We run a group of limb-fitting clinics that lends powered hands to people with below-elbow amputations and pays for the repairs.
We need a myoelectric left hand for adults of medium build, to fit the forearm sockets that our patients already wear.

1. We take 500 hands a year and aim for a works cost of 6,000 euros each.
2. Every digit bends under its own power. The thumb also swings under power between a side grip and a grip opposite the fingers.
3. The fingers close from open to a fist within 1 s. The index fingertip pinches with 11 N.
4. An object stays gripped when the battery runs flat.
5. At rest, the closed hand bears 90 kg with the wrist locked anywhere up to 20° from straight. Any one closed finger bears 48 kg, hung at its root.
6. The other hand can bend the wrist at least 35° each way and lock it at several angles. Freed, it returns to straight.
7. The hand mates with the standard 36 mm quick wrist disconnect, with twenty 3 mm balls and a four-pole coaxial plug. This brings 7.4 V at 5 A at most and two electrode signals.
8. Mass is at most 750 g with the coupling. The palm is at most 85 mm wide at the knuckles, and the hand at most 265 mm long from the coupling's end to the longest fingertip.
9. It is worn under a thin glove that keeps out dirt and splashes. With the glove off, the index finger works a touch screen.
10. A clinic technician can change one finger with hand tools and leave the others in place.
11. The maker is a small precision machine shop with a moulding press. Its hobbing machine feeds straight through a blank and can't cut hollowed teeth. There is money for 15 moulds at most.

## Design

The static loads are far above anything the motors will do, so I work them out first. 48 kg on a finger's root hangs about 13 mm from the knuckle: 470 N × 0.013 m = 6.1 Nm. 90 kg hooked level with the knuckles, 114.5 mm beyond the wrist pin and 12 mm in front of it, with the wrist at 20°, has a lever of 114.5 sin 20° + 12 cos 20° = 50 mm. That makes 44 Nm at the wrist. The pinch is small beside these, but the motors must produce it.

**Where five motors go**

I could put the motors in the palm and pull the fingers with cords. On a pulley of 11 mm radius, 6.1 Nm is 555 N in the cord, and a finger change would mean threading and tensioning it again. The palm also has to hold the thumb's drive. So each digit carries its own 10 mm gearmotor inside its first link. A finger is then a complete unit on one M3 screw and one plug. At a spacing of 18.4 mm, with forks 16.7 mm wide, the row is 72 mm wide. The shell round it comes to about 76 mm.

**Holding on without current**

A planetary train alone can be driven backwards and would need a brake. A single-start worm of module 0.5 on a 6 mm pitch diameter has a lead angle of atan(0.5/6) = 4.8°, and greased steel holds at that while its friction coefficient stays above 0.083 × cos 20° = 0.08. The sector, part of a 44-tooth wheel, is fixed to the digit's base. The worm walks round it and takes motor and link with it, with the motor axis 14 mm behind the knuckle.

At 6.1 Nm the sector's teeth carry 6.1/0.011 = 555 N. The shop can't hob a throat, so the contact stays small. If one tooth carries everything, its root sees about 555/(3.5 × 0.5 × 0.4) = 790 MPa. Bronze would yield, so worm and sector are case-hardened 16MnCr5. The worm turns in two bronze bushes. Its thrust goes through a nut into a bought ball bearing rated at 930 N static, outside the link's end wall.

The gearhead is 25:1, so the whole ratio is 1100:1. At 21,000 rpm the knuckle turns at just over 110°/s and covers its 90° in 0.8 s. Middle and thumb get 1.25 A: 3.3 mNm/A × 1.25 A × 1100 × 0.32 efficiency = 1.45 Nm, of which I count on 1.3. The index gets 1.35 A for its pinch, which makes 1.57 Nm, and I count on 1.4. Ring and little have a shorter motor and give 1 Nm.

A motor for each middle joint would add four gearmotors and four bridges. Instead, a cord from a drum on the base curls the joint 1.09 times as far as the knuckle on average, and a coil spring straightens it. In a pinch, 11 N acts 60 mm from the knuckle and 42 mm from the middle joint. The motor sees 11 × (60 + 1.09 × 42) = 1.16 Nm, plus a little for the spring. In places the cord's ratio reaches 1.5, and there it sees 11 × (60 + 1.5 × 42) = 1.35 Nm, plus 0.03 for the spring. With 1.25 A the index would fall 0.08 Nm short of that, hence its higher limit. The thumb needs 11 N × 78 mm = 0.86 Nm.

The links are milled from titanium grade 2. Steel would weigh 1.75 times as much. Aluminium would be lighter, but anodised against sweat it insulates, and I want the index link to conduct. The index phalanx and tip are coated with silver lacquer, and a pin, the return spring and the bare link lead on to the motor's case. The cost aim keeps titanium to the links and their small covers. Bases, chassis and platform are milled 7075, which is also lighter.

**Swinging the thumb**

The thumb turns through 95° about an upright spigot, driven by a similar worm and a 36-tooth bronze wheel. Motor and gearhead in line would run into the chassis foot. I fold the motor back above the gearhead through two 2:1 spur stages. Two steps of 5.4 mm put the axes 10.8 mm apart, enough for two 10 mm bodies. With the 16:1 gearhead the ratio is 2304:1, or a little over 50°/s.

A knock on an outstretched thumb would load the worm, so disc springs clamp the wheel and let it slip at 0.8 Nm. That is about 8 N at the tip of the outstretched thumb, some 100 mm from the axis. Because the thumb can be pushed, the controller can't count turns, and a rotary sensor on the axis reports the angle.

**The wrist**

A friction wrist would need 44/0.0134 = 3.3 kN at the rim of a lug of 13.4 mm radius, or some 22 kN of clamping. I use notches. A steel rotator swings between two arms, and each of its two lugs has five notches at 20° steps. A flat bolt below the lugs slides its two teeth into them from the side. Each tooth carries 44/(2 × 0.0126) = 1750 N. The user slides the wrist's housing 4 mm sideways to draw the bolt. Slid back, the housing lets a spring push the bolt into the next notch. One square-wire torsion spring centres the hand from both sides. Its preload is 0.53 Nm, against about 0.46 Nm from the hand's own weight. The pin lies only 35.5 mm above the coupling's end, which keeps the length down.

The platform is bolted to the rotator with four M3 screws, and the chassis to the platform with two M2.5, all of class 12.9. I estimate 4300 N and 2700 N in the worst of them, against proof loads of 4880 N and 3290 N.

**Wires and current**

The current limits of the six motors add up to 1.35 + 2 × 1.25 + 2 × 0.91 + 0.6 = 6.3 A. The controller therefore starts and stalls them in two groups, and I expect 4.9 A at most, up to 0.2 A of it for the index motor's higher limit. Six wires cross the wrist in one open turn, gripped by a slit rubber grommet at each end. I allow about 35 mm of wire where the longest way is about 31 mm. Each finger's lead crosses its knuckle beside the cord, with a loop behind the base.

**Moulds, assembly and repair**

Eleven moulds cover the shell, wrist housing, forks, phalanges, caps and rubber pieces. All fingers share one fork, phalanx and tip, and all five digits share one cap. The palm cover and the thumb drive's cover are printed in PA12, which saves two more tools at 500 a year.

The digits, the wrist and the thumb drive are built as units. The wires go through the wrist before the platform closes it. Then come drive, thumb, chassis, fingers, board and covers. To change a finger, the technician takes off the back shell (three screws), pulls one plug, undoes one screw from the palm side and lifts the finger out.

**Check against the brief**

- Cost: not costed; all pieces and bought units have to be priced before release. Shared pieces, printed covers, bought gearmotors and the limited use of titanium serve it.
- Powered digits and thumb swing: met, with six motors.
- Closing in 1 s: to be tested. One finger takes 0.8 s, and the second group starts slightly later.
- Pinch of 11 N: to be tested. It needs about 1.2 of the index motor's 1.4 Nm at the cord's mean ratio, and 1.38 Nm where the ratio is highest.
- Grip on a flat battery: to be tested on greased worms.
- 48 kg and 90 kg: not met. There is no real margin in the sector's teeth, the wrist screws, the chassis' two foot screws or the metal round them. A break would drop the load, so the sector needs stronger teeth, the rotator must be deeper from back to palm, with its screws farther apart, and the chassis foot needs thicker screws. The sizes have to be worked out and loaded until they break; they take room in the knuckles and the wrist, and some of the 92 g left. At 40° the same 44 Nm is reached with about 54 kg.
- Wrist: ±40° with five locked positions, met. Return to straight is to be tested; expect about 2° of slack. I estimate 100,000 full swings for the spring at its 1280 MPa, which a life test has to confirm.
- Coupling and supply: the coupling is the standard unit, met. The 4.9 A is to be measured.
- Mass 658 g, width about 76 mm, length 239 mm: met.
- Glove and touch screen: there are no seals, so the glove must do its work. The touch path is to be tested.
- Finger change: met for the four fingers. The thumb's screw lies behind its carrier, facing into the hand, and takes more stripping.
- Moulds and hobbing: 11 moulds, and no wheel with hollowed teeth, met.

Three weak spots remain. Cap, shim and motor key are glued, so a motor change means warming the joint. The thin shim is only trim, but its glue may crack when a hard pull along open fingers strains the link, so it needs an elastic one. The wall round the joint pin's thread is only 0.47 mm. Its stress under the tightened screw and the fork's pull has to be worked out before release; if it is too high, the pin needs a thicker shank.

**Open points**

The model below doesn't have these changes yet:

- Sector, rotator and foot screws: they hold up the release.

design.py (build123d, millimetres) builds the pieces and their assembly, and ends with product, the parts list, where each made piece names the folder of its shop programs. Its other words: bodies: what moves as one, the first standing still; joins: how the copies of a body hold; joints: a tree, each at 0 in the pose drawn; stops: copies that meet at the end of a range; couples: gears, screws, belts and cables; followers: pushed along until they touch; springs: their two ends; cables: drawn only; order: each copy with the way it comes from, and how far; show: about six seconds of the product at work; stands: false if it is held, hung or bolted down; mounted: what a wall, door or bench holds; carries: the load of its use; yearly: how many are made in a year; spec: the ratings, loads, sizes and flows of such a product; drives: what moves each axis; tools: tool points with their payload. Part 1 of 4:

FILE: design.py
"""Myoelectric left hand with five powered digits, powered thumb rotation, lockable flexion wrist and quick wrist disconnect."""
import math
from functools import cache

from build123d import *

# Z runs to the fingertips, X to the thumb side, Y from the back of the hand to the palm.

# Axes
KNUCKLES = {"index": (27.6, 5.4, 151.5), "middle": (9.2, 1.4, 154.5), "ring": (-9.2, 1.4, 149), "little": (-27.6, 1.4, 142.6)}
LONG, SHORT, THUMB_LONG = 44.5, 38.5, 46  # knuckle to middle joint, along the tube
LENGTHS = {"index": LONG, "middle": LONG, "ring": SHORT, "little": SHORT, "thumb": THUMB_LONG}
FINGER_OPEN, FINGER_TRAVEL, CURL = 21, 90, 1.09
THUMB_OPEN, THUMB_TRAVEL = 28, 68
THUMB_AT, THUMB_LEAN, THUMB_TURN, THUMB_FLEXION = (17.5, 8.7), 8, 58, 78
THUMB_SWEEP = (15, 110)  # from the side to the palm
THUMB_KNUCKLE = (20.5, 27)  # out from the rotation axis, and along it
WRIST_Z, WRIST_STEP, LOCK_TRAVEL = 35.5, 20, 4

PRESS, RUN, LEAD_IN = 0.02, 0.04, 0.3  # interference, play and chamfer of the fits

# Worm drives, along the worm from its mesh toward its gearhead
MODULE, SECTOR_TEETH, WHEEL_TEETH, WHEEL_WIDE, BACKLASH = 0.5, 44, 36, 3.5, 0.06
WORM_PITCH_D, WORM_D, WORM_NECK, WORM_ROOM, JOURNAL, TOP_JOURNAL, END_PLAY = 6, 6.9, 4.7, 7.4, 3, 4, 0.05
LEAD, WORM_ROOT, SOCKET_FLATS, SOCKET_DEEP = math.pi * MODULE, WORM_PITCH_D - 2.4 * MODULE, 2.05, 3
HELIX = math.degrees(math.atan(MODULE / WORM_PITCH_D))
OFFSET = (MODULE * SECTOR_TEETH + WORM_PITCH_D) / 2  # motor axis behind the knuckle
WHEEL_OFFSET = (MODULE * WHEEL_TEETH + WORM_PITCH_D) / 2
MOTOR_D, MOTOR_Z, GEARHEAD_LONG, LONG_MOTOR, SHORT_MOTOR, HEXAGON = 10, 7.9, 12.8, 21.7, 15.7, 2
MOTOR_SEAT, FINE = MOTOR_D + 0.05, 0.5
# A digit's worm runs in two bushes; the grip pulls it toward the motor, and its nut against a thrust ball bearing outside the tube's end wall
WORM_THREAD, WORM_ENDS, END_WALL, TUBE_END = (-3.2, 3.4), (-11.7, 7.7), (-6.4, -4.6), -9
TAIL_BUSH, TAIL_FLANGE, TOP_BUSH, TOP_BUSH_Z = 4.6, (5.6, 0.6), 8, (6.3, MOTOR_Z)
THRUST_D, THRUST_Z = 8, (END_WALL[0] - 3.5, END_WALL[0])  # F3-8M
# The rotation worm runs between a thrust bush and a screwed end bush
WORM_HALF, THRUST_BUSH, THRUST_BUSH_Z, BUSH_THREAD, BUSH_Z, WRENCH_HOLE = 4.2, 7, (5.2, 7.2), 8, (-9, -6.2), (2.6, 1, 1.2)
GEARHEAD_Z, GEARHEAD_RATIO, MOTOR_THREAD, MOTOR_COLLAR = 8.7, 16, 5, 1.4

# Motor tube, about its knuckle
TUBE_R, THUMB_TUBE_R, NOSE_R, COLLAR_R, COLLAR_Z, END_R, EAR_R = 6.6, 7.1, 5.9, 7.3, (4.2, 11), 4.9, 4.3
TUBE_HALF, POCKET_HALF, KEEL_HALF, CHANNEL_HALF, HEAD_POCKET, GUIDE_HALF = 6.4, 3.8, 2.6, 2.1, (2.8, 9.6), 3.9
KEEL_Y, CHANNEL_Y, KEEL_COVER, GROOVE_R, GROOVE_BALL = -6.5, -8.2, 0.5, 12.2, 6
LUG_ROOT, FINGER_LUG, THUMB_LUG = (KEEL_Y, COLLAR_Z[1]), [(0.5, COLLAR_Z[0]), (-2.3, COLLAR_Z[0], 1.6), (-2.2, 7.2)], [(2.5, 3.3), (0.5, 4.4, 1.6), (0.6, 7)]  # the collar's palm side
NOOK_AT, NOOK_R = (-1.4, -6.2), 2.1  # between ear and toe
KEY_HALF, KEY_Y, KEY_Z, KEY_THICK, KEY_SLOT = 4.4, -18.4, 9.45, 1.2, 1.5
COLLAR_BLEND, SHIM_THICK, SHIM_END = 1.5, 0.5, -5.5
ROD_D, JOINT_Y, THUMB_JOINT_Y, PIN_D, PIN_SHANK, SMALL_PIN, GUIDE_PIN, FORK_PIN = 3, -13.5, -12.5, 5, 3, 1.5, 1.6, 2
HEAD_TOP, HEAD_STEP, HEAD_EAR = 5.8, -4.8, 3.5
SPRING_PIN, GUIDE_AT, GUIDE_LUG, THUMB_PINS = (-2, 4.4), (5.5, -6.6), (6.7, 1.8), ((2.9, 3.9), (-3.7, 3))  # y, z from the middle joint; for the guide's lugs, y and radius
JOINT_HEAD, JOINT_THREAD, JOINT_SCREW, JOINT_RELIEF, JOINT_SLOT = 2, 2, 5, 1.2, (1, 0.8)  # height of both heads; thread, length, relief and slot of the screw
CORD_PIN, CORD_PIN_ENDS, CORD_BOSS = (2.6, 6.2), (-7.3, 6.7), 1.55  # far enough out to swing clear of the motor; blind on the thumb side
FOLD_PIN_AT, FOLD_PIN, FOLD_PIN_LONG = (2.7, 3.85), 1.6, 4  # the domed pin in the cheek: it lands in the nook under the tube's ear, when a finger is pushed shut
PIN_HOLE, GUIDE_HEAD = FORK_PIN + 0.05, 3.1
BUMPER_X, BUMPER_D, BUMPER_STEM = 5.3, 3.4, 1.5
CAP_R, CAP_WALL, CAP_HALF, CAP_CROWN = 22, 1, 7.6, 6.6
CAP_PULL = 3  # degrees between the mould's pull and the cap's top edge; the lower edges lean twice as far
CAP_SIDE = [(-24, COLLAR_Z[0] - SHIM_THICK), (4.6, COLLAR_Z[0] - SHIM_THICK, 3.6), (4.6, -3.9, 3.6), (-3, -4.7, 1), (-3.2, -14), (-1.6, -17.6), (-24, -20)]

# Digit base and sector, about the knuckle
BASE_HALF, CHEEK_HALF, SLOT_HALF, BOSS_R, SWING_R, BASE_LONG, SLOT_END = 7.5, 3.7, 1.8, 4.2, 5.3, 26, -12.6
BASE_BACK, BASE_PALM, THUMB_BASE_PALM, THUMB_BASE_LONG = -5.5, 5.2, 12, 25
TONGUE_Y, TONGUE_WIDE, TONGUE_THICK, TONGUE_LONG, THUMB_TONGUE, TONGUE_PLAY = -1.5, 10, 5, 8, 1.5, 0.14
CROSS_SCREW, THUMB_CROSS_SCREW = (1.5, -8.2), (5.7, -6)
FINGER_SECTOR, THUMB_SECTOR, CROSS_BORE = (CROSS_SCREW, -4, -5.6), (THUMB_CROSS_SCREW, 8, -4.4), (4.3, 1.7)
SEAT_HIGH, SEAT_SCREW, CORD_X, CORD_Z, DRUM_R, HORN_X = 9.2, 4.6, -2.8, -5.9, 6.2, -5.4
BASE_SLOPE = [(-BOSS_R, -5), (BASE_BACK, -12)]

# Fork, phalanx and tip, about the middle joint. Rows: z, half width, back, palm, fullness
FORK_BEND, FORK_SEAM, FORK_INNER, FORK_ROOF, FORK_SLOT = 13, 10, 6.5, 6.2, 1.8
FORK_EYE, FOLD_PIN_SEAT, FORK_PIN_SEAT = (4.2, -1.9), 8, 8.3  # the small hole in each cheek; where a pin's head lies on a finger and on the thumb
FORK_ARCH, FORK_CROWN, BACK_SLOT = 8.7, 4.6, (1.3, -5.8)  # the radii of the room in which the tube's nose swings; half width and front of the slot in the back
FORK_ROWS = [(-5, 7.4, -0.9, 2.4, 4.4), (-4.8, 7.8, -2, 3.4, 5), (-4.25, 8.1, -3.1, 4.5, 5.8), (-3.4, 8.25, -4.1, 5.3, 6.4), (-2.2, 8.3, -5, 5.9, 6.6), (-0.4, 8.35, -5.8, 6.15, 6.2), (1.6, 8.35, -6.5, 6.25, 5.5),
             (3.7, 8.25, -7.1, 6.3, 4.7), (5.8, 8, -7.45, 6.2, 4), (7.9, 7.65, -7.45, 5.8, 3.4), (FORK_SEAM, 7.2, -7.2, 5, 2.9)]
TANG_HALF, TANG_Y, TANG_TOP, TANG_PIN, TANG_SLOT = 3.8, (-5.5, 0.5), 28.7, (-2, 26), 27.3
BARB, BARB_Y = [(3, 17.6), (4.15, 18), (4.15, 18.6), (3, 23)], (-4, -1)  # x, z of the two barbs on which the phalanx snaps
GATE_AT, GATE_ROOM = (0, -2.5, TANG_TOP), (3.6, 0.8)  # the fork is gated on its tang; the phalanx has a pocket over the vestige
PHALANX_TOP, PEG_Y, PEG_BEND, PEG_D, PEG_LONG, PEG_TOP = 30.7, -1.8, 19, 4, 11, 40.5
PHALANX_ROWS = [(FORK_SEAM, 7.1, -7.1, 4.9, 2.8), (13.4, 6.3, -6.8, 4, 2.6), (17, 5.7, -6.7, 3.4, 2.5), (20.5, 5.4, -6.9, 3, 2.4), (24, 5.4, -7.2, 2.9, 2.4), (27.4, 5.5, -7.5, 3, 2.4), (PHALANX_TOP, 5.4, -7.2, 3.2, 2.4)]
TIP_ROWS = [(PHALANX_TOP, 5.4, -7.2, 3.2, 2.4), (32.9, 5.2, -6.4, 3.5, 2.4), (35, 5, -5.2, 4, 2.4), (37.1, 4.8, -3.6, 4.5, 2.5), (39.2, 4.6, -2.5, 5, 2.6), (41.4, 4.5, -1.7, 5.4, 2.6), (43.6, 4.2, -0.9, 5.6, 2.6),
            (45.5, 3.6, 0, 5.4, 2.5), (46.8, 2.6, 1, 4.8, 2.3), (47.5, 1.3, 2, 4, 2)]
THUMB_BEND, THUMB_SEAM, THUMB_TOP, THUMB_SCREWS, THUMB_TANG = 11, 10.3, 25, ((-0.2, 14), (-0.2, 19.4)), (4, -2.8, 2.4, 22.3)
THUMB_FORK_ROWS = [(-7.5, 8.1, -9.5, 9.5, 5), (-3, 8.25, -9, 9, 5), (1.5, 8.3, -8.1, 8, 4.6), (6, 8, -7.5, 6.9, 3.9), (THUMB_SEAM, 7.3, -7, 6, 3.3)]
THUMB_ROWS = [(THUMB_SEAM, 7.2, -7, 6.2, 3.2), (15.2, 6.7, -6.7, 5.2, 3.1), (20.1, 6.3, -6.4, 4.4, 3), (THUMB_TOP, 5.9, -6.2, 3.9, 2.8)]
THUMB_TIP_ROWS = [THUMB_ROWS[-1], (28, 5.8, -6.15, 3.75, 2.9), (31, 5.65, -6.15, 3.5, 3), (33.5, 5.45, -6.35, 3.15, 3), (35.6, 5.15, -6.6, 2.4, 3), (37.4, 4.7, -6.8, 0.4, 2.85), (39, 4, -6.8, -1.6, 2.6),
                  (40.2, 3.1, -6.6, -3.2, 2.35), (41, 2, -6.2, -4.3, 2.1), (41.2, 0.9, -5.7, -4.8, 2)]
THUMB_NAIL, NAIL_AXIS = [(-7.4, 26.2), (-5.3, 29.4, 2.5), (-6.8, 42)], 7  # the ramp and the nail on the tip's back, and the y about which they are crowned
THUMB_PEG_Y, THUMB_PEG_BEND, THUMB_PEG_TOP = -1.2, -8, 35
PAD_SLANT = ((-9, 35.4), (-5, 37.8))  # its lower edge runs out in a point on each side
PAD_ROWS = [(35.4, 5, -13, -5.5, 3), (41.5, 6.1, -13, -4.7, 3.4), (48, 6.3, -13, -4, 3.6), (54.9, 6, -13, -4.1, 3.4)]  # about the thumb's knuckle
SPRING_D, SPRING_WIRE, SPRING_COILS, SPRING_FREE = 3.2, 0.45, 36, 21  # free length inside the hooks; wound with 1.3 N of initial tension

# Platform and thumb rotation drive
PLATFORM_Z, BLOCK_TOP, BLOCK_R, WORM_Z, WORM_BOSS = (49.7, 52.5), 59, 14.6, 61, 5.3
WORM_Y = THUMB_AT[1] - WHEEL_OFFSET * math.cos(math.radians(THUMB_LEAN))
WHEEL_Z = WORM_Z + WHEEL_OFFSET * math.sin(math.radians(THUMB_LEAN))
PLATFORM_BACK, PLATFORM_SIDE, PLATFORM_PALM = -16.8, -22, 19
PLATFORM_PAD, ROTATOR_TOP, WRIST_BORE = (-19, -10, 11, 15, 5), 47.7, (5.8, 3.1)  # the pad under the platform carries the chassis' foot to the rotator; the seats of the wrist screws
BLOCK_CORNER, BLOCK_THREAD = 25.5, (-8.5, -6.55)
BLOCK_BACK, BLOCK_SCREWS, COVER_SCREW, CABLE_HOLE = -9, ((28.5, 12.7), (15.5, 20.2), (5.8, 9.7)), (1.8, 16), (0, 7.2)
CABLE_BUSH, CABLE_SQUEEZE, CABLE_GRIP, BASE_CABLE_HOLE = (2.2, 7), 0.4, 4, (0, 10.3)  # bore and seat of a slit rubber bush, its oversize and its length; the plugs pass through the seats before the bushes go in
WRIST_SCREWS, FOOT_SCREWS, TIE_SCREW, DRIVER_HOLE = [(x, y) for x in (-7, 7) for y in (-2.2, 4.7)], ((-14.6, -5.5), (-14.6, 8.8)), (12, 55.6), 4
SPIGOT_D, SPIGOT_JOURNAL, SPIGOT_FLAT, FLANGE_D, CLUTCH_D, SPIGOT_BUSH, BUSH_SEAT, DISC_HIGH, DISC_THICK = 5, 4, 2, 15, 10, 6, -7.2, 0.58, 0.5
WHEEL_ROOM = (MODULE * (WHEEL_TEETH + 2) + 0.3, -2.2)  # diameter, floor
SPIGOT_Z = {"end": -9.6, "shoulder": -6.4, "washer": -2.25, "flange": 3.2, "hub": 4.8, "top": 11}
GEAR_MODULE, PINION_TEETH, GEAR_TEETH, GEAR_SHIFT, GEAR_WIDE, GEAR_SHAFT = 0.3, 12, 24, 0.3, 1.6, 1.5
GEAR_CENTRES, GEAR_BORE, GEAR_PLAY = GEAR_MODULE * (PINION_TEETH + GEAR_TEETH) / 2, GEAR_SHAFT - 0.05, 0.03
GEAR_PLANES, IDLER_JOURNAL, IDLER_SEAT, IDLER_COLLAR, IDLER_BUSH = (1, 3.1), 2, 2.6, 3, 3.5  # the gears' middles, from the floor of the box
BOX_X = THUMB_AT[0] - GEARHEAD_Z - GEARHEAD_LONG
BOX_WALL, BOX_ROOM, BOX_LID, BOX_HALF, BOX_TOP, BOX_SCREW, LID_SCREWS = 1.5, 4.2, 1.5, 5.6, 79.5, 9.9, (55, 76.8)
BOX_FOOT, BOX_SCREW_X = (BOX_SCREW + 2.5, 55), BOX_X - (BOX_WALL + BOX_ROOM) / 2
COVER_TOP, COVER_R = 67.9, (14.4, 13.6, 11.2)

# Thumb carrier and bracket: x out from the rotation axis, z along it
CARRIER_BACK, CARRIER_HALF, HUB_HALF, CARRIER_ARM, PINCH_SCREW = -8.5, 8, 5, (42, 45.5), (3, 7.8)
CARRIER_SEAT, THUMB_SEAT_Z = THUMB_KNUCKLE[0] - THUMB_BASE_LONG, THUMB_KNUCKLE[1] + TONGUE_Y
MOUNT_Z, SENSOR_Z, MOUNT_WALL, TOP_PIN = (45.7, 49), (49, 51.1), -7.1, 4
MOUNT_SCREWS = ((13.5, 112), (21.5, 112))
SWEEP_PIN, SWEEP_R, SWEEP_DEEP, SWEEP_SLOT = 2, 5, 3.1, 2.5  # the pin that ends the thumb's rotation, and its slot in the mount
BRACKET_THICK, BRACKET_BEND, BRACKET_HOLE = 1.2, 1.2, 5
BRACKET_HOLES = ((-0.6, 26.6), (6.6, 25.4), (13.8, 24.2), (4.2, 18.6), (12.3, 17.3))
BRACKET_WEB = (19.5, 31.5)
BRACKET_SIDE = [(-6, BRACKET_WEB[0]), (0.2, 11.3, 1.5), (17, 11.5, 2.5), (19.3, 27.5, 4), (-4, BRACKET_WEB[1])]

# Chassis and board
PLATE_Y, RIB_X, FOOT_X, FOOT_TOP, RIB_Y = (-11.5, -9), (-21, -18.8), -11.4, 59.8, 6.6
CHASSIS_WINDOWS = (((-14, 81), (7, 99)), ((-10, 61), (8, 71)))
PALM_SCREWS, CORNER, SEAT_BORE = ((-20.5, 92), (-3, 103.4)), 2.1, (6, 1.8)
BOARD_Y, BOARD_THICK, BOARD_SCREWS = -12.5, 1, ((-12, 75.8), (-14.5, 104), (15, 106))
BOARD_OUTLINE = [(-18, 64, 2), (13, 64, 2), (20, 77, 2), (20, 116.5, 2), (-25.5, 116.5, 2), (-25.5, 90, 2)]
SOCKETS = {"index": (8.2, 113.2, 180), "middle": (0.4, 113.2, 180), "ring": (-7.4, 113.2, 180), "little": (-21.1, 113.2, 180), "thumb": (16.7, 88.8, 90), "rotation": (16.7, 81, 90), "sensor": (16.7, 96, 90),
           "power": (0.6, 67.3, 0), "signal": (7.6, 67.3, 0)}

# Back shell. Rows: z, ulnar side, thumb side, back, camber, ulnar corner, thumb-side corner across and deep
SHELL_WALL, FOOT_DRAFT = 1.5, 3
SHELL_ROWS = [(44, -24.4, 25.6, -17.6, 1, 7, 18, 13), (62, -22.6, 25, -17.8, 1, 8, 17, 13), (76, -25.8, 27.8, -19.2, 1.5, 9, 14, 12), (91, -30.4, 31.2, -20.7, 2, 9.5, 12, 12),
              (106, -35, 35, -21.9, 2.8, 8.5, 10.5, 11), (118, -37.4, 37.9, -22.6, 3.4, 8, 9.5, 10), (132, -37.6, 38.1, -23.4, 3.7, 8.5, 8.5, 8), (146, -37.6, 38.1, -23.7, 3.8, 8.8, 7.5, 6), (180, -37.4, 38, -23.7, 3.8, 8.8, 7.5, 6)]
HOOD_R, HOOD_CROWN, HOOD_NOSE, HOOD_ROOT = 25.4, 9, 20.5, 50  # a hood's crest behind its knuckle; its radii across, toward the rim and toward the wrist
VALLEY_R, VALLEY_FLARE, SCOOP, SCOOP_BOW = 2.9, 0.12, (-10.5, -2.5), 3  # the fillet between two hoods and its growth below the knuckles; where the back falls to it, and how much sooner in its middle
HOOD_EDGE, HOOD_SLOPE, RIM_RAMP, RIM_R = (-20.4, 12.4), 29, (-1.8, 2.6), 5.5  # the rim, about a knuckle; its ramp from one hood to the next, about their valley
SHELL_RIM = [(-9.3, 48), (-9.3, 63.4, 4), (-4.8, 68, 4), (-3.8, 79), (-3.4, 93), (-2, 103.8, 2), (4, 108, 4), (4.6, 117), (0.6, 117.2), (2.2, 126), (3.2, 138), (3.3, 152, 6), (-3, 159), (-3, 175)]
SHELL_ULNAR_RIM = 3
SHELL_LEVELS = [*(50 + 3.5 * k for k in range(20)), 119.5, 122, *(124.2 + 2 * k for k in range(25))]
SHELL_STATIONS = [k - 1.2 * math.sin(k * math.pi / 12) for k in range(-38, 39)]  # across the back, closer in the valleys
SHELL_KNOTS = [0, 5.4, 9.4, 11.8, *(13.4 + k for k in range(6)), *(19.4 + k / 2 for k in range(77)), *(58.4 + k for k in range(6)), 65, 67.4, 71.4, 76.8]
WELL_FLOOR = 1.6
SHELL_SCREWS = ((22.6, 122.8, -16.8, 6.6), (-29, 116.7, -19, 6.4), (-1.8, 56, -15.3, 5.6))  # x, z, floor of the well, its width
PALM_ROWS = [(52.7, 16.5), (62, 16), (76, 15), (90, 12.5), (100, 10.5), (106.6, 9.8)]  # z, face of the palm
PALM_EDGE, PALM_WALL, VISOR_Y = 1.5, 1.5, (8.8, 10.2)
VISOR_END, VISOR_Z, VISOR_LIP = 29, (109.8, 116.3), 4  # over the thumb's angle sensor, and the y to which its end is turned back
VISOR = [(-19.5, 104), (PALM_EDGE, 104), (PALM_EDGE, VISOR_Z[0], 2), (VISOR_END, VISOR_Z[0]), (VISOR_END, VISOR_Z[1]), (-1, VISOR_Z[1], 2), (-4.5, 112.8, 2), (-19.5, 112.8, 2)]

# Wrist
NECK_D, NECK_Z, WRIST_PLATE, WRIST_PLATE_HALF, GUIDE_FLAT = 31, (19, 21.1), 23, 20.3, 12.5
ARM_X, ARM_R, ARM_FOOT, WRIST_PIN, STOP_PIN, STOP_R, STOP_SLOT = (10.1, 14.1), 5, 10, 5, 3, 8.2, 3.2
ROTATOR_HALF, ROTATOR_Y, ROTATOR_Z, ROTATOR_THREAD, ROTATOR_COVER = 10, (-4.4, 6.9), 41.3, 4, (0.8, 39.2)  # the cover's thickness and lower edge
LUG_X, LUG_R, LUG_SPAN, NOTCH_ROOT, NOTCH_WIDE = 6.5, 13.4, 55, 10.7, 2.1
LUG_BACK = ((10.5, -60), (LUG_R, -48.5))  # radius and angle: the last tooth tapers, and swings under the housing's roof
BOLT_HALF, BOLT_Z, BOLT_END, BOLT_PLAY, BOLT_EDGE = 5.5, (20.1, 21.9), -14, 0.1, 0.5
TOOTH_WIDE, TOOTH_TOP, TOOTH_POINT, TOOTH_WAY, BOLT_TANG = 2, 23.6, 0.7, 2.5, (1.4, 1.2, 2.5)  # the tang's width, height and length
LOCK_SPRING, LOCK_SPRING_Z, LOCK_SPRING_SEAT = (2.8, 0.3, 9, 11.5), 22.5, -25  # outside, wire, coils, free length; the seat is in the housing
DETENT_AT, DETENT_BALL, DETENT_HOLE, DETENT_TOP, DETENT_SPRING = ((-6, 17.6), (6, -17.6)), 4, 2.8, 30.3, (3.8, 0.45, 5, 6)
COUPLING_SCREWS, COUPLING_SEAT, COUPLING_WIRE_WAY = [(x, y) for x in (-5.6, 5.6) for y in (-8.4, 8.4)], 15, 6
COIL_R, COIL_WIRE, COIL_PITCH, COIL_LAPS, COIL_PRELOAD, COIL_BUSH = 4.7, 1.8, 1.85, 6, 30, (7, 12.8)  # square wire; free, it is wound less far than it sits, by the preload
COIL_BEVEL = 1.5  # on the end of each leg, which swings under the housing's roof
HOUSING_Z, HOUSING_R, HOUSING_FLAT, HOUSING_WALL = (19.4, 28, 49.4), (27.2, 28.2, 27.8), (22, 22.7), 1.6  # the last z is where the gable's slopes would meet
HOUSING_GABLE, RIDGE_R, GABLE_EDGE, ROOF_WALL = [(HOUSING_FLAT[1], HOUSING_Z[1]), (22.1, 29.8, 2), (11.5, 38.6, 50)], 6.8, 1.8, 1.2
WINDOW_HALF, WINDOW_Y, WINDOW_EDGE, CHEEK_FOOT, ARM_PLAY = 14.3, (-11.3, 14.2), 0.6, 31, 0.6  # longer on the palm side, for the wires
# The wires' service loop, on the wrist's side and on the palm's side of the flexion. Rows: x, y, z, bearing from X, lean from Z
WIRE_D, WRIST_LOOP, PALM_LOOP = 0.7, [(-1, 12, 26.5, 125, 60), (-3.5, 13, 29, 200, 45), (-4.8, 11, 31.5, 265, 55)], [(-0.6, 7.2, 34.7, 0, 85), (3.5, 8.2, 39, 85, 15)]
HOUSING_SCREWS, MAGNET_Y = [(x, y) for x in (-19.6, 19.6) for y in (-10.5, 10.5)], 18.2
COUPLING_R, BALLS, BALL_D, BALL_Z = 18, 20, 3, 5.3  # fits the standard quick wrist disconnect (QWD) of a forearm socket

PITCH = {1.6: 0.35, 2: 0.4, 2.5: 0.45, 3: 0.5, 5: FINE, 8: FINE}
X, Y, Z = Vector(1, 0, 0), Vector(0, 1, 0), Vector(0, 0, 1)
CUT, KEEP = Mode.SUBTRACT, Mode.INTERSECT


def polar(r, angle):
    return r * math.cos(math.radians(angle)), r * math.sin(math.radians(angle))


def outline(points):
    """A sketch through (u, v) or (u, v, corner radius)."""
    with BuildSketch() as sketch:
        turn = sum(a[0] * b[1] - a[1] * b[0] for a, b in zip(points, [*points[1:], points[0]]))
        Polygon(*[p[:2] for p in (points if turn > 0 else points[::-1])], align=None)
        for u, v, r in (p for p in points if len(p) > 2 and p[2]):
            fillet(sketch.vertices().sort_by_distance((u, v, 0))[0], r)
    return sketch.sketch


def oblong(u0, v0, u1, v1, r=0):
    return outline([(u0, v0, r), (u1, v0, r), (u1, v1, r), (u0, v1, r)])


def disc(u, v, r):
    return Face(Wire.make_circle(r)).moved(Pos(u, v))


def slot(u, v, long, wide, angle=0):
    with BuildSketch() as sketch, Locations((u, v)):
        SlotOverall(long, wide, rotation=angle)
    return sketch.sketch


def arc_slot(r, start, end, wide, pin):
    """A slot about the origin, whose ends stop a pin at two angles."""
    play = math.degrees((wide - pin) / 2 / r)
    with BuildLine() as middle:
        CenterArc((0, 0), r, start + play, end - start - 2 * play)
    with BuildSketch() as sketch:
        SlotArc(middle.edge(), wide)
    return sketch.sketch


def across(sketch, x0, x1, mode=Mode.ADD):
    """Extrudes a sketch in (y, z) from x0 to x1."""
    return extrude(Plane.YZ.offset(x0) * sketch, x1 - x0, dir=X, mode=mode)


def through(sketch, y0, y1, mode=Mode.ADD):
    """Extrudes a sketch in (x, z) from y0 to y1."""
    return extrude(Plane.XZ.offset(-y0) * sketch, y1 - y0, dir=Y, mode=mode)


def upright(sketch, z0, z1, mode=Mode.ADD):
    """Extrudes a sketch in (x, y) from z0 to z1."""
    return extrude(Plane.XY.offset(z0) * sketch, z1 - z0, dir=Z, mode=mode)


def turned(profile, mode=Mode.ADD, at=Location()):
    """Revolves (r, z) about Z."""
    return add(Solid.revolve((Plane.XZ * outline(profile)).face(), 360, Axis.Z).moved(at), mode=mode)


def peg(at, along, d, long, end=None):
    """A round or, with another diameter at its end, tapered pin."""
    plane = Plane(at, z_dir=along)
    return Solid.make_cone(d / 2, end / 2, long, plane) if end else Solid.make_cylinder(d / 2, long, plane)


def hole(at, along, d, deep, end=None):
    add(peg(at, along, d, deep, end), mode=CUT)


def seat(at, along, d, deep):
    """A reamed hole with a lead-in."""
    hole(at, along, d, deep)
    hole(at, along, d + 2 * LEAD_IN, 2 * LEAD_IN, d - 2 * LEAD_IN)


def tapped(at, along, d, deep):
    """A blind thread, drilled three pitches deeper."""
    hole(at, along, d, deep)
    hole(at, along, d - PITCH[d], deep + 3 * PITCH[d])


def sunk_head(d):
    return round(2.24 * d + 0.1, 2)


def countersunk(at, along, d, deep):
    head = sunk_head(d)
    hole(at, along, head, (head - 1) / 2, 1)
    hole(at, along, d + 0.2, deep)


def sleeve(rows):
    """A smooth solid through rows of z, half width, back, palm and fullness (2 is an ellipse)."""
    sections = []
    for z, half, y0, y1, n in rows:
        rays = [polar(1, 15 * k) for k in range(24)]
        reach = [(abs(c) ** n + abs(s) ** n) ** (-1 / n) for c, s in rays]
        points = [Vector(half * c * r, (y0 + y1) / 2 + (y1 - y0) / 2 * s * r, z) for (c, s), r in zip(rays, reach)]
        sections.append(Wire([Edge.make_spline(points, periodic=True, parameters=list(range(25)))]))
    return Solid.make_loft(sections)


def eased(rows):
    """Twice as many rows, with the corners of their run cut off."""
    mix = lambda a, b, t: tuple(p + (q - p) * t for p, q in zip(a, b))
    return [rows[0], *(mix(a, b, t) for a, b in zip(rows, rows[1:]) for t in (0.25, 0.75)), rows[-1]]


def wedge(half0, half1, z0, z1, y0=-40, y1=40):
    """A drafted slab between two faces across X."""
    sketch = outline([(-half0, z0), (half0, z0), (half1, z1), (-half1, z1)])
    return Solid.extrude((Plane.XZ.offset(-y0) * sketch).face(), Y * (y1 - y0))


def teeth(module, count, wide, shift=0.0, helix=0.0, backlash=BACKLASH):
    """An involute wheel about Z, centred on z = 0, with a tooth on +X."""
    pitch_r, pressure = module * count / 2, math.radians(20)
    base_r, root_r, tip_r = pitch_r * math.cos(pressure), pitch_r + module * (shift - 1.25), pitch_r + module * (shift + 1)
    involute = lambda r: math.tan(a := math.acos(min(base_r / r, 1))) - a
    half = lambda r: math.degrees((module * (math.pi / 2 + 2 * shift * math.tan(pressure)) - backlash) / (2 * pitch_r) + involute(pitch_r) - involute(r))
    flank = (root_r, (root_r + tip_r) / 2, tip_r)
    faces = []
    for z in (-wide / 2, wide / 2):
        edges = []
        for k in range(count):
            middle = 360 * k / count + math.degrees(z * math.tan(math.radians(helix)) / pitch_r)
            rise, fall = ([Vector(*polar(r, middle + side * half(r)), z) for r in flank[::-side]] for side in (-1, 1))
            onward = Vector(*polar(root_r, middle + 360 / count - half(root_r)), z)
            edges += [Edge.make_three_point_arc(*rise), Edge.make_line(rise[2], fall[0]), Edge.make_three_point_arc(*fall), Edge.make_line(fall[2], onward)]
        faces.append(Wire(edges))
    return Solid.make_loft(faces, ruled=True) if helix else Solid.extrude(Face(faces[0]), Z * wide)


# ---------------------------------------------------------------- digits

def bumper_seat(side):
    """On the slope of the thumb's collar, with Z out of it."""
    (y0, z0), (y1, z1) = LUG_ROOT, THUMB_LUG[-1]
    return Plane((side * BUMPER_X, y0 + 0.6 * (y1 - y0), z0 + 0.6 * (z1 - z0)), x_dir=X, z_dir=(0, z0 - z1, y1 - y0))


def tube_section(r):
    """A round with a keel on its palm side."""
    x, y = polar(r - 0.1, 42)
    return disc(0, -OFFSET, r) + outline([(-x, y - OFFSET), (x, y - OFFSET), (KEEL_HALF, KEEL_Y), (-KEEL_HALF, KEEL_Y)])


def collar_section(grow=0.0):
    r = COLLAR_R + grow
    return disc(0, -OFFSET, r) + outline([(-r, -OFFSET), (r, -OFFSET), (r - 0.6, 2), (0.6 - r, 2)])


def worm_housing_section(grow=0.0):
    half, back = TUBE_HALF + grow, -OFFSET - END_R - grow
    return outline([(-half, 5), (-half, -12.5), (-3.5 - grow, back, 3.8), (3.5 + grow, back, 3.8), (half, -12.5), (half, 5)])


def toe(opened):
    """The lower edge of a tube's ears: it lands on the back of the base when the digit is open."""
    (y0, z0), (y1, z1) = BASE_SLOPE
    return [*(bent((y0 + (y1 - y0) * (z - z0) / (z1 - z0), z), opened) for z in (-9, -6)), NOOK_AT, (0, 0)]


def motor_tube(long, r=TUBE_R, joint_y=JOINT_Y, lug=FINGER_LUG, opened=FINGER_OPEN):
    """The first link of a digit: it holds the gearmotor and worm, and swings round the sector on its two ears."""
    joint = lambda y, z, *corner: (joint_y + y, long + z, *corner)
    step, top = long + HEAD_STEP, long + HEAD_TOP
    with BuildPart() as barrel:
        turned([(0, COLLAR_Z[1]), (r, COLLAR_Z[1]), (r, long, 16), (NOSE_R, top), (0, top)], at=Pos(0, -OFFSET))
        upright(tube_section(r), COLLAR_Z[1], step)
        across(disc(*joint(0, 0), HEAD_EAR), -TUBE_HALF, TUBE_HALF)
        across(outline([(-22, 0), (-OFFSET - r - 0.3, long - 2), (-OFFSET - NOSE_R + 0.4, top), (joint_y, top), joint(1.3, 3.2), joint(HEAD_EAR, 1.5, 3), joint(HEAD_EAR, -1.2, 1.5), joint(2.1, -2.6, 1.55), joint(3.2, HEAD_STEP, 1.55),
                        (0, step), (0, 0)]), -8, 8, KEEP)
        for side in (-1, 1):
            through(outline([(side * TUBE_HALF, long + 7), (side * TUBE_HALF, long - 6.5), (side * 8, long - 9), (side * 8, long + 7)]), -22, 0, CUT)
    with BuildPart() as knuckle:
        upright(worm_housing_section(), TUBE_END, COLLAR_Z[0])
        upright(collar_section(), *COLLAR_Z)
        across(outline([(-22, TUBE_END - 1), *toe(opened), *lug, LUG_ROOT, (-22, COLLAR_Z[1])]) + disc(0, 0, EAR_R) - disc(*NOOK_AT, NOOK_R), -8, 8, KEEP)
    with BuildPart() as blend:
        upright(oblong(-12, -25, 12, 0), *COLLAR_Z)
        upright(tube_section(r), COLLAR_Z[1], COLLAR_Z[1] + 2)
        fillet(blend.faces().filter_by(Plane.XY).sort_by(Axis.Z)[1].inner_wires()[0].edges(), COLLAR_BLEND)
        upright(collar_section() & oblong(-8, -22, 8, KEEL_Y), COLLAR_Z[1], COLLAR_Z[1] + 2, KEEP)
    with BuildPart() as tube:
        add([barrel.part, knuckle.part, blend.part])
        # Seats of the motor, the two bushes and the thrust bearing, and the worm's room
        axis = lambda z: (0, -OFFSET, z)
        hole(axis(MOTOR_Z), Z, MOTOR_SEAT, long)
        hole(axis(TOP_BUSH_Z[0]), Z, TOP_BUSH, 3)
        hole(axis(END_WALL[1]), Z, WORM_ROOM, 12)
        hole(axis(END_WALL[0]), Z, TAIL_BUSH, 3)
        hole(axis(END_WALL[0]), -Z, THRUST_D + 0.1, 4)
        # Room for the base, groove for the sector, and channel for cord and motor lead
        through(outline([(-POCKET_HALF, -14), (POCKET_HALF, -14), (POCKET_HALF, COLLAR_Z[1] + 1, 2), (-POCKET_HALF, COLLAR_Z[1] + 1, 2)]), CHANNEL_Y, 6, CUT)
        through(oblong(-CHANNEL_HALF, 0, CHANNEL_HALF, long), CHANNEL_Y, 6, CUT)
        through(oblong(-HEAD_POCKET[0], long - HEAD_POCKET[1], HEAD_POCKET[0], long + 9, 2), 2 - OFFSET, 6, CUT)
        turned([(0, -GROOVE_BALL / 2), (GROOVE_R, -GROOVE_BALL / 2, GROOVE_BALL / 2 - 0.01), (GROOVE_R, GROOVE_BALL / 2, GROOVE_BALL / 2 - 0.01), (0, GROOVE_BALL / 2)], CUT, Rot(0, 90, 0))
        through(slot(0, KEY_Z, 2 * KEY_HALF + KEY_SLOT, KEY_SLOT), -23, KEY_Y, CUT)
        for side in (-1, 1):
            seat((side * TUBE_HALF, 0, 0), -X * side, ROD_D - PRESS, 4)
            seat((side * TUBE_HALF, *joint(0, 0)), -X * side, PIN_SHANK - PRESS, 4)
    return tube.part


def finger_tube(long):
    """With two lugs for the pin that guides the cord."""
    y, z, (lug_y, r) = JOINT_Y + GUIDE_AT[0], long + GUIDE_AT[1], GUIDE_LUG
    with BuildPart() as tube:
        add(motor_tube(long))
        for side in (-1, 1):
            across(disc(JOINT_Y + lug_y, z, r) + oblong(y - 1.7, z - r, JOINT_Y + lug_y, z + r), side * HEAD_POCKET[0], side * GUIDE_HALF)
        hole((-9, y, z), X, GUIDE_PIN, 18)
        hole((GUIDE_HALF, y, z), X, GUIDE_HEAD, 3)
        hole((-9, JOINT_Y + SPRING_PIN[0], long + SPRING_PIN[1]), X, SMALL_PIN, 18)
    return tube.part


def make_long_tube():
    return finger_tube(LONG)


def make_short_tube():
    return finger_tube(SHORT)


def make_thumb_tube():
    with BuildPart() as tube:
        add(motor_tube(THUMB_LONG, THUMB_TUBE_R, THUMB_JOINT_Y, THUMB_LUG, THUMB_OPEN))
        hole((-9, THUMB_JOINT_Y + THUMB_PINS[1][0], THUMB_LONG + THUMB_PINS[1][1]), X, PIN_HOLE, 18)
        for pad in map(bumper_seat, (-1, 1)):
            hole(pad.origin, -pad.z_dir, BUMPER_STEM, 2.2)
    return tube.part


def keel_cover_outline(long):
    return oblong(-KEEL_HALF, COLLAR_Z[1] + 1, KEEL_HALF, long - HEAD_POCKET[1], 0.5)

def keel_cover(long):
    """Closes the channel on the palm side of a tube."""
    with BuildPart() as cover:
        upright(keel_cover_outline(long), 0, KEEL_COVER)
    return cover.part


def make_long_keel_cover():
    return keel_cover(LONG)


def make_short_keel_cover():
    return keel_cover(SHORT)


def cap_shim_outline():
    return (collar_section(0.3) & oblong(-9, -23, 9, SHIM_END)) - worm_housing_section(0.05)


def make_cap_shim():
    """The bright strip between collar and knuckle cap."""
    with BuildPart() as shim:
        upright(cap_shim_outline(), 0, SHIM_THICK)
    return shim.part


def motor_key_outline():
    return disc(0, -OFFSET, COLLAR_R - 0.35) & oblong(-KEY_HALF, -23, KEY_HALF, KEY_Y)


def make_motor_key():
    """Lies in the collar's slot and in the gearhead's cross groove: the gearmotor, which is only pushed in, can neither turn nor leave. Warmed, it comes out."""
    with BuildPart() as key:
        upright(motor_key_outline(), 0, KEY_THICK)
    return key.part


def worm_groove(r):
    """Half the width of the worm's groove at a radius."""
    return LEAD / 4 + (r - WORM_PITCH_D / 2) * math.tan(math.radians(20))


def worm_profile():
    """The tail's end has an M3 thread."""
    (end, top), (first, last), shoulder = WORM_ENDS, WORM_THREAD, END_WALL[1] + TAIL_FLANGE[1] + END_PLAY
    tail, neck, journal = JOURNAL / 2, WORM_NECK / 2, (TOP_JOURNAL - RUN) / 2
    return [(0, end), (tail - 0.3, end), (tail, end + 0.3), (tail, shoulder), (neck, shoulder), (neck, first - 0.4), (WORM_D / 2, first + 0.6), (WORM_D / 2, last - 0.6), (journal, last + 0.8),
            (journal, top - 0.3), (journal - 0.3, top), (0, top)]


def rotation_worm_profile():
    neck, tail, journal = WORM_NECK / 2, (JOURNAL - RUN) / 2, (TOP_JOURNAL - RUN) / 2
    end, shoulder, (thrust, top) = BUSH_Z[0] + 0.1, BUSH_Z[1] + END_PLAY, THRUST_BUSH_Z
    return [(0, end), (tail - 0.3, end), (tail, end + 0.3), (tail, shoulder), (neck, shoulder), (neck, -WORM_HALF - 0.4), (WORM_D / 2, -WORM_HALF + 0.6), (WORM_D / 2, WORM_HALF - 0.6),
            (neck, WORM_HALF + 0.4), (neck, thrust), (journal, thrust), (journal, top - 0.3), (journal - 0.3, top), (0, top)]


def worm(profile):
    """One start, right hand, lead angle under 5 degrees: it holds the grip without current."""
    section = Plane.YZ * outline([(r, side * worm_groove(r)) for r, side in ((WORM_ROOT / 2, -1), (3.7, -1), (3.7, 1), (WORM_ROOT / 2, 1))])
    groove, top = Solid.sweep(section.face(), Wire([Edge.make_helix(LEAD, LEAD, 3)]).rotate(Axis.Z, 90), is_frenet=True), profile[-1][1]
    with BuildPart() as part:
        turned(profile)
        for k in range(-4, 4):
            add(groove.moved(Pos(0, 0, k * LEAD)), mode=CUT)
        hole((0, 0, top), -Z, SOCKET_FLATS, SOCKET_DEEP + 1)
        with BuildSketch(Plane.XY.offset(top)):
            RegularPolygon(SOCKET_FLATS / 2, 6, major_radius=False)
        extrude(amount=-SOCKET_DEEP, mode=CUT)
    return part.part


def make_worm():
    return worm(worm_profile())


def make_rotation_worm():
    return worm(rotation_worm_profile())


def bush_profile(bore, seat_d, z0, z1, flange=None):
    """A bronze bush that is pressed in with its end z0 first; a flange (diameter, height) lies beyond z1."""
    r = (seat_d + PRESS) / 2
    rim = [(flange[0] / 2, z1), (flange[0] / 2, z1 + flange[1])] if flange else []
    return [(bore / 2, z0), (r - LEAD_IN, z0), (r, z0 + LEAD_IN), (r, z1), *rim, (bore / 2, z1 + (flange[1] if flange else 0))]


def bush(profile):
    with BuildPart() as part:
        turned(profile)
    return part.part


TAIL_BUSH_PROFILE = bush_profile(JOURNAL + RUN, TAIL_BUSH, END_WALL[0] + 0.1, END_WALL[1], TAIL_FLANGE)
TOP_BUSH_PROFILE = bush_profile(TOP_JOURNAL, TOP_BUSH, TOP_BUSH_Z[0], TOP_BUSH_Z[1] - 0.1)
THRUST_BUSH_PROFILE = bush_profile(TOP_JOURNAL, THRUST_BUSH, 0, THRUST_BUSH_Z[1] - THRUST_BUSH_Z[0])


def make_tail_bush():
    """Its flange takes the worm's thrust when the digit opens."""
    return bush(TAIL_BUSH_PROFILE)


def make_top_bush():
    return bush(TOP_BUSH_PROFILE)


def make_thrust_bush():
    return bush(THRUST_BUSH_PROFILE)


def end_bush_profile():
    r, (z0, z1) = BUSH_THREAD / 2, BUSH_Z
    return [(JOURNAL / 2, z0), (r - 0.3, z0), (r, z0 + 0.3), (r, z1 - 0.7), (r - 0.7, z1), (JOURNAL / 2, z1)]


def make_end_bush():
    """Screws in behind the rotation worm with thread locker, and sets its end play; two holes take a pin wrench."""
    with BuildPart() as part:
        turned(end_bush_profile())
        for side in (-1, 1):
            hole((side * WRENCH_HOLE[0], 0, BUSH_Z[0]), Z, *WRENCH_HOLE[1:])
    return part.part


def sector_blank(screw, first, last, bore=ROD_D + RUN):
    """+X points to the back of the digit, +Y along it; the teeth begin at the angle `first`, and end at x = `last`."""
    (y, z), root = screw, MODULE * (SECTOR_TEETH / 2 - 1.25) - 0.1
    tail = math.degrees(math.atan2(z, -y))
    with BuildPart() as blank:
        upright(disc(0, 0, MODULE * (SECTOR_TEETH / 2 + 1)), -WHEEL_WIDE / 2, WHEEL_WIDE / 2)
        upright(outline([polar(13, first), (13, 13), (last, 13), (last, -1), (*polar(root + 0.5, tail - 15), 2), (*polar(root + 0.5, tail + 15), 2), polar(8, first - 28)]), -3, 3, KEEP)
        seat((0, 0, WHEEL_WIDE / 2), -Z, bore, 6)
        hole((-y, z, -3), Z, 2.02, 6)
    return blank.part


def sector(screw, first, last):
    """The fixed worm wheel, hidden in the knuckle. The hob leaves no throat, so it is case-hardened steel in place of bronze"""
    with BuildPart() as wheel:
        add(teeth(MODULE, SECTOR_TEETH, WHEEL_WIDE + 1, helix=HELIX))
        add(sector_blank(screw, first, last), mode=KEEP)
    return wheel.part


def make_finger_sector():
    return sector(*FINGER_SECTOR)


def make_thumb_sector():
    return sector(*THUMB_SECTOR)


def digit_base(side_view, long, palm, screw, head, tongue, shoulder, drum=None):
    """A fork for the sector."""
    with BuildPart() as base:
        upright(oblong(-BASE_HALF, BASE_BACK, BASE_HALF, palm, 2), -long, BOSS_R)
        across(outline(side_view) + disc(0, 0, BOSS_R), -8, 8, KEEP)
        for side in (-1, 1):
            across(disc(0, 0, SWING_R) + oblong(-7, shoulder, 14, 6), side * CHEEK_HALF, side * 8, CUT)
        if drum:
            across(drum, -CHEEK_HALF, 0)
        through(oblong(-SLOT_HALF, SLOT_END, SLOT_HALF, 7), -7, 14, CUT)
        upright(slot(0, TONGUE_Y, TONGUE_WIDE, TONGUE_THICK), -long - tongue, -long)
        seat((head * CHEEK_HALF, 0, 0), -X * head, ROD_D + RUN, 8)
        hole((-8, *screw), X, 2, 16)
        hole((0, *screw), X * head, 2.05, 8)
        hole((head * BASE_HALF, *screw), -X * head, *CROSS_BORE)
    return base.part


def make_finger_base():
    """One cheek ends in the drum on which the cord winds, the other leaves a lane for the motor's lead; the tube's collar lands on its horn when the finger is closed."""
    side_view = [(-BOSS_R, 0), *BASE_SLOPE, (BASE_BACK, -BASE_LONG), (BASE_PALM, -BASE_LONG), (BASE_PALM, -5), (BOSS_R - 0.1, 0)]
    drum = disc(0, 0, DRUM_R) + outline([(-DRUM_R, 0), BASE_SLOPE[1], (BASE_PALM, -12), (BASE_PALM, -5), (DRUM_R - 0.1, -1.1)])
    (y0, z0), (y1, z1) = (bent(point[:2], -FINGER_OPEN - FINGER_TRAVEL) for point in FINGER_LUG[1:])
    horn = outline([(3, -10), (BASE_PALM, -10), (y1, -3), (y1, z1), (y1 + 0.4 * (y0 - y1), z1 + 0.4 * (z0 - z1)), (3, -0.2)]) - disc(0, 0, SWING_R)
    with BuildPart() as base:
        add(digit_base(side_view, BASE_LONG, BASE_PALM, CROSS_SCREW, 1, TONGUE_LONG, -4.6, drum))
        across(horn, HORN_X, -CHEEK_HALF)
        hole((CORD_X, -7, CORD_Z), Y, 1.3, 13)  # both ends of the cord are knotted behind this
        hole((0, -5, -BASE_LONG - SEAT_SCREW), Y, 3, 7)
    return base.part


def make_thumb_base():
    """The tube's collar lands on its shoulders when the thumb is closed."""
    nose, shoulder = bent(THUMB_LUG[-1], -THUMB_OPEN - THUMB_TRAVEL)
    side_view = [(-BOSS_R, 0), *BASE_SLOPE, (BASE_BACK, -THUMB_BASE_LONG), (THUMB_BASE_PALM, -THUMB_BASE_LONG), (THUMB_BASE_PALM, -10, 12), (nose + 0.2, shoulder), (0, shoulder)]
    with BuildPart() as base:
        add(digit_base(side_view, THUMB_BASE_LONG, THUMB_BASE_PALM, THUMB_CROSS_SCREW, -1, THUMB_TONGUE, shoulder))
        tapped((0, TONGUE_Y, -THUMB_BASE_LONG - THUMB_TONGUE), Z, 3, 7.5)
    return base.part


@cache
def cap_drum(wall):
    """The cap's outside, or with wall its inside: a crowned drum about the knuckle, with draft toward the back."""
    half = CAP_HALF - wall
    with BuildPart() as drum:
        across(disc(0, 0, CAP_R - wall), -9, 9)
        upright(outline([(-half + 0.15, -25), (half - 0.15, -25), (half + 0.45, 25), (-half - 0.45, 25)]), -25, 25, KEEP)
        fillet(drum.edges().filter_by(GeomType.LINE, reverse=True), CAP_CROWN - wall)
    return drum.part


def make_knuckle_cap():
    """Covers the worm housing and shuts the knuckle rod in."""
    with BuildPart() as cap:
        add(cap_drum(0))
        add(cap_drum(CAP_WALL), mode=CUT)
        across(outline(CAP_SIDE), -9, 9, KEEP)
    return cap.part


@cache
def fork_room(bend, slot_top):
    """What the tube's head and the spring need inside a fork."""
    roof = [(y, (FORK_ROOF + y * math.sin(math.radians(bend))) / math.cos(math.radians(bend))) for y in (-14, 14)]
    with BuildPart() as room:
        add(wedge(FORK_INNER + 0.4, FORK_INNER - 0.1, -30, 12, -14, 14))
        across(outline([(-14, -30), (14, -30), roof[1], roof[0]]), -9, 9, KEEP)
        add(wedge(FORK_SLOT + 0.15, FORK_SLOT - 0.05, 0, slot_top, -14, 14))
    return room.part


def bent(point, bend):
    """A point (y, z) of one link, as the next link has it when it is bent."""
    c, s = polar(1, bend)
    return point[0] * c - point[1] * s, point[0] * s + point[1] * c


def fork_relief():
    return wedge(GUIDE_HALF + 1.35, GUIDE_HALF + 1.15, 0, 12.3, TANG_Y[1], 14)


def finger_fork_room():
    """An arch over the tube's nose, a slot for the spring, and on the palm side the way of the cord and its guide."""
    (y, z), r, (half, front) = bent(CORD_PIN, FORK_BEND), FORK_ARCH, BACK_SLOT
    with BuildPart() as room:
        across(outline([(-r - 0.5, -30), (20, -30), (20, r), (-r + 0.15, r, r - 0.2)]), -9, 9)
        add(wedge(FORK_INNER + 0.4, FORK_INNER - 0.1, -30, 12), mode=KEEP)
        fillet([e for e in room.edges() if abs(e.center().X) > 1 and e.center().Y < 19 and e.center().Z > -29], FORK_CROWN)
        add(fork_room(FORK_BEND, TANG_SLOT), mode=KEEP)
        for side in (-1, 1):
            across(outline([(y - CORD_BOSS, z - CORD_BOSS, CORD_BOSS - 0.1), (y + CORD_BOSS, z - CORD_BOSS, CORD_BOSS - 0.1), (y + CORD_BOSS + 0.2, r), (y - CORD_BOSS - 0.2, r)]), side * (GUIDE_HALF + 1.35), side * 8, CUT)
        add([wedge(FORK_SLOT + 0.15, FORK_SLOT - 0.05, 0, TANG_SLOT, front, 14), wedge(half + 0.1, half, 0, FORK_SEAM + 1, -14, front), fork_relief()])
        add(wedge(GUIDE_HALF + 1.35, GUIDE_HALF + 1.2, 0, z + FORK_PIN / 2 + 0.2, y - FORK_PIN / 2 - 0.2, 14))
    return room.part


def cord_pin_hole():
    return peg((-30, *bent(CORD_PIN, FORK_BEND)), X, FORK_PIN, 30.1 + CORD_PIN_ENDS[1])


def drafted_tang(half, back, palm, z0, z1, taper, play):
    sections = [(Plane.XY.offset(z) * oblong(-half - grow, back - grow, half + grow, palm + grow, 1)).wire() for z, grow in ((z0 - play, play), (z1 + play, play - taper))]
    return Solid.make_loft(sections, ruled=True)


def tang(play=0.0):
    with BuildPart() as part:
        add(drafted_tang(TANG_HALF, *TANG_Y, FORK_SEAM, TANG_TOP, 0.3, play))
        for side in (-1, 1):
            through(outline([(side * (x + play), z + play * step) for (x, z), step in zip(BARB, (-1, -1, 1, 1))]), BARB_Y[0] - play, BARB_Y[1] + play)
    return part.part


def make_finger_fork():
    fold = (FOLD_PIN_SEAT, *bent(FOLD_PIN_AT, FORK_BEND))
    with BuildPart() as fork:
        add(sleeve(FORK_ROWS))
        add(tang())
        add([finger_fork_room(), cord_pin_hole()], mode=CUT)
        for at, d in (((0, 0), PIN_D + 0.1), (TANG_PIN, SMALL_PIN), (FORK_EYE, 0.8)):
            hole((-9, *at), X, d, 18)
        hole(fold, -X, FOLD_PIN, FOLD_PIN_LONG)
        hole(fold, X, 1.9 * FOLD_PIN, 1)
    return fork.part


def tip_peg(y, z, bend, play=0.0):
    """The peg on which a rubber tip is glued."""
    way = Vector(0, *polar(1, bend)[::-1])
    return peg(Vector(0, y, z) - way * 1.5, way, PEG_D + play, PEG_LONG + 1.5 + play, PEG_D - 1 + play)


def phalanx_room():
    with BuildPart() as room:
        add(tang(0.06))
        add(fork_relief())
        add(peg(GATE_AT, Z, *GATE_ROOM, GATE_ROOM[0] - 0.2))
    return room.part


def phalanx_body():
    with BuildPart() as body:
        add(sleeve(PHALANX_ROWS))
        add(tip_peg(PEG_Y, PHALANX_TOP, PEG_BEND))
        split(bisect_by=Plane.XY.offset(PEG_TOP), keep=Keep.BOTTOM)
    return body.part


def make_phalanx():
    with BuildPart() as phalanx:
        add(phalanx_body())
        add(phalanx_room(), mode=CUT)
    return phalanx.part


def make_fingertip():
    with BuildPart() as tip:
        add(sleeve(TIP_ROWS))
        add(tip_peg(PEG_Y, PHALANX_TOP, PEG_BEND, 0.1), mode=CUT)
    return tip.part


def thumb_tang(play=0.0):
    half, y0, y1, top = THUMB_TANG
    return drafted_tang(half, y0, y1, THUMB_SEAM, top, 0.2, play)


def thumb_fork_room():
    return fork_room(THUMB_BEND, THUMB_SEAM - 1)


def make_thumb_fork():
    """Besides the joint pin, a pin on its back side runs through the tube, so that it doesn't move."""
    with BuildPart() as fork:
        add(sleeve(THUMB_FORK_ROWS))
        across(outline([(-9, 12), (-9, 4.6), (-6.2, 3.6, 1.5), (-5.7, -5.6, 5.2), (5.5, -5.6, 5.2), (5.5, 5), (4.3, 12)]), -9, 9, KEEP)
        add(thumb_fork_room(), mode=CUT)
        add(thumb_tang())
        for at, d in (((0, 0), PIN_D + 0.1), *((bent(at, THUMB_BEND), FORK_PIN) for at in THUMB_PINS), *((at, 1.7) for at in THUMB_SCREWS)):
            hole((-9, *at), X, d, 18)
    return fork.part


def thumb_screw_seats():
    return [(side, Vector(side * x, y, z)) for (y, z), x in zip(THUMB_SCREWS, (6.5, 6.2)) for side in (-1, 1)]


def thumb_phalanx_room():
    return thumb_tang(0.1) + peg((0, THUMB_SCREWS[0][0], THUMB_TANG[3]), Z, *GATE_ROOM, GATE_ROOM[0] - 0.2)


def make_thumb_phalanx():
    with BuildPart() as phalanx:
        add(sleeve(THUMB_ROWS))
        add(tip_peg(THUMB_PEG_Y, THUMB_TOP, THUMB_PEG_BEND))
        split(bisect_by=Plane.XY.offset(THUMB_PEG_TOP), keep=Keep.BOTTOM)
        add(thumb_phalanx_room(), mode=CUT)
        for side, at in thumb_screw_seats():
            countersunk(at, -X * side, 2, 4)
            hole(at, X * side, sunk_head(2), 2)
    return phalanx.part


def thumb_tip_body():
    with BuildPart() as body:
        add(sleeve(eased(THUMB_TIP_ROWS)))
        turned([*((NAIL_AXIS - y, *rest) for y, *rest in THUMB_NAIL), (20, THUMB_NAIL[-1][1]), (20, THUMB_NAIL[0][1])], CUT, Pos(0, NAIL_AXIS))
    return body.part


def make_thumb_tip():
    with BuildPart() as tip:
        add(thumb_tip_body())
        add(tip_peg(THUMB_PEG_Y, THUMB_TOP, THUMB_PEG_BEND, 0.1), mode=CUT)
    return tip.part


def pad_underside():
    top = PAD_ROWS[-1][0]
    with BuildPart() as under:
        across(outline([(-8.2, 20), (-8.2, top - 9), (-7.8, top - 3.1), (-5.9, top - 2.9), (-5.9, 70), (-30, 70), (-30, 20)]), -25, 25)
        upright(tube_section(THUMB_TUBE_R), 20, THUMB_LONG + HEAD_STEP + 0.1)
    return under.part


def pad_body():
    with BuildPart() as body:
        add(sleeve(PAD_ROWS))
        across(outline([(PAD_SLANT[0][0], 30), *PAD_SLANT, (0, PAD_SLANT[1][1]), (0, 30)]), -9, 9, CUT)
    return body.part


def make_thumb_pad():
    """The rubber flap on the palm side of the thumb's fork; it is glued astride the keel."""
    with BuildPart() as pad:
        add(pad_body())
        add(pad_underside(), mode=CUT)
    return pad.part


def joint_head():
    r, top = PIN_D / 2, TUBE_HALF + JOINT_HEAD
    return [(r, TUBE_HALF), (r, top - 0.2), (r - 0.2, top), (0, top)]


def joint_pin_profile():
    shank, end = (PIN_SHANK - PRESS - RUN) / 2, RUN - TUBE_HALF
    return [(0, end), (shank - 0.15, end), (shank, end + 0.15), (shank, TUBE_HALF), *joint_head()]


def make_joint_pin():
    """Runs through both walls of the tube; the fork turns on its head and on the joint screw's."""
    with BuildPart() as pin:
        turned(joint_pin_profile())
        tapped((0, 0, RUN - TUBE_HALF), Z, JOINT_THREAD, JOINT_SCREW + 0.8)
    return pin.part


def joint_screw_profile():
    r, end = JOINT_THREAD / 2, TUBE_HALF - JOINT_SCREW
    return [(0, end), (r - 0.25, end), (r, end + 0.25), (r, TUBE_HALF - JOINT_RELIEF), (r - 0.25, TUBE_HALF - JOINT_RELIEF), (r - 0.25, TUBE_HALF), *joint_head()]


def make_joint_screw():
    """Draws both heads on to the tube's flats."""
    top, (wide, deep) = TUBE_HALF + JOINT_HEAD, JOINT_SLOT
    with BuildPart() as part:
        turned(joint_screw_profile())
        across(oblong(-wide / 2, top - deep, wide / 2, top), -3, 3, CUT)
    return part.part


def spring_ends():
    """The insides of the return spring's hooks, on the far sides of its two pins, about the middle joint."""
    a, b = Vector(0, *SPRING_PIN), Vector(0, *bent(TANG_PIN, -FORK_BEND))
    way = (b - a).normalized()
    return a - way * (SMALL_PIN / 2), b + way * (SMALL_PIN / 2)


def coil(d, wire, long):
    return ring(d - 2 * wire, d, 0, long)


def make_return_spring():
    """0.5 N/mm: 2.7 N and 8 N mm with the finger open, 5.9 N and 19 N mm with it closed."""
    a, b = spring_ends()
    return coil(SPRING_D, SPRING_WIRE, (b - a).length)


# ---------------------------------------------------------------- palm

THUMB_AXIS = Pos(*THUMB_AT, WHEEL_Z) * Rot(THUMB_LEAN, 0, 0)
ROTATION_WORM = Location(Plane((THUMB_AT[0], WORM_Y, WORM_Z), x_dir=Plane(THUMB_AXIS).z_dir, z_dir=-X))
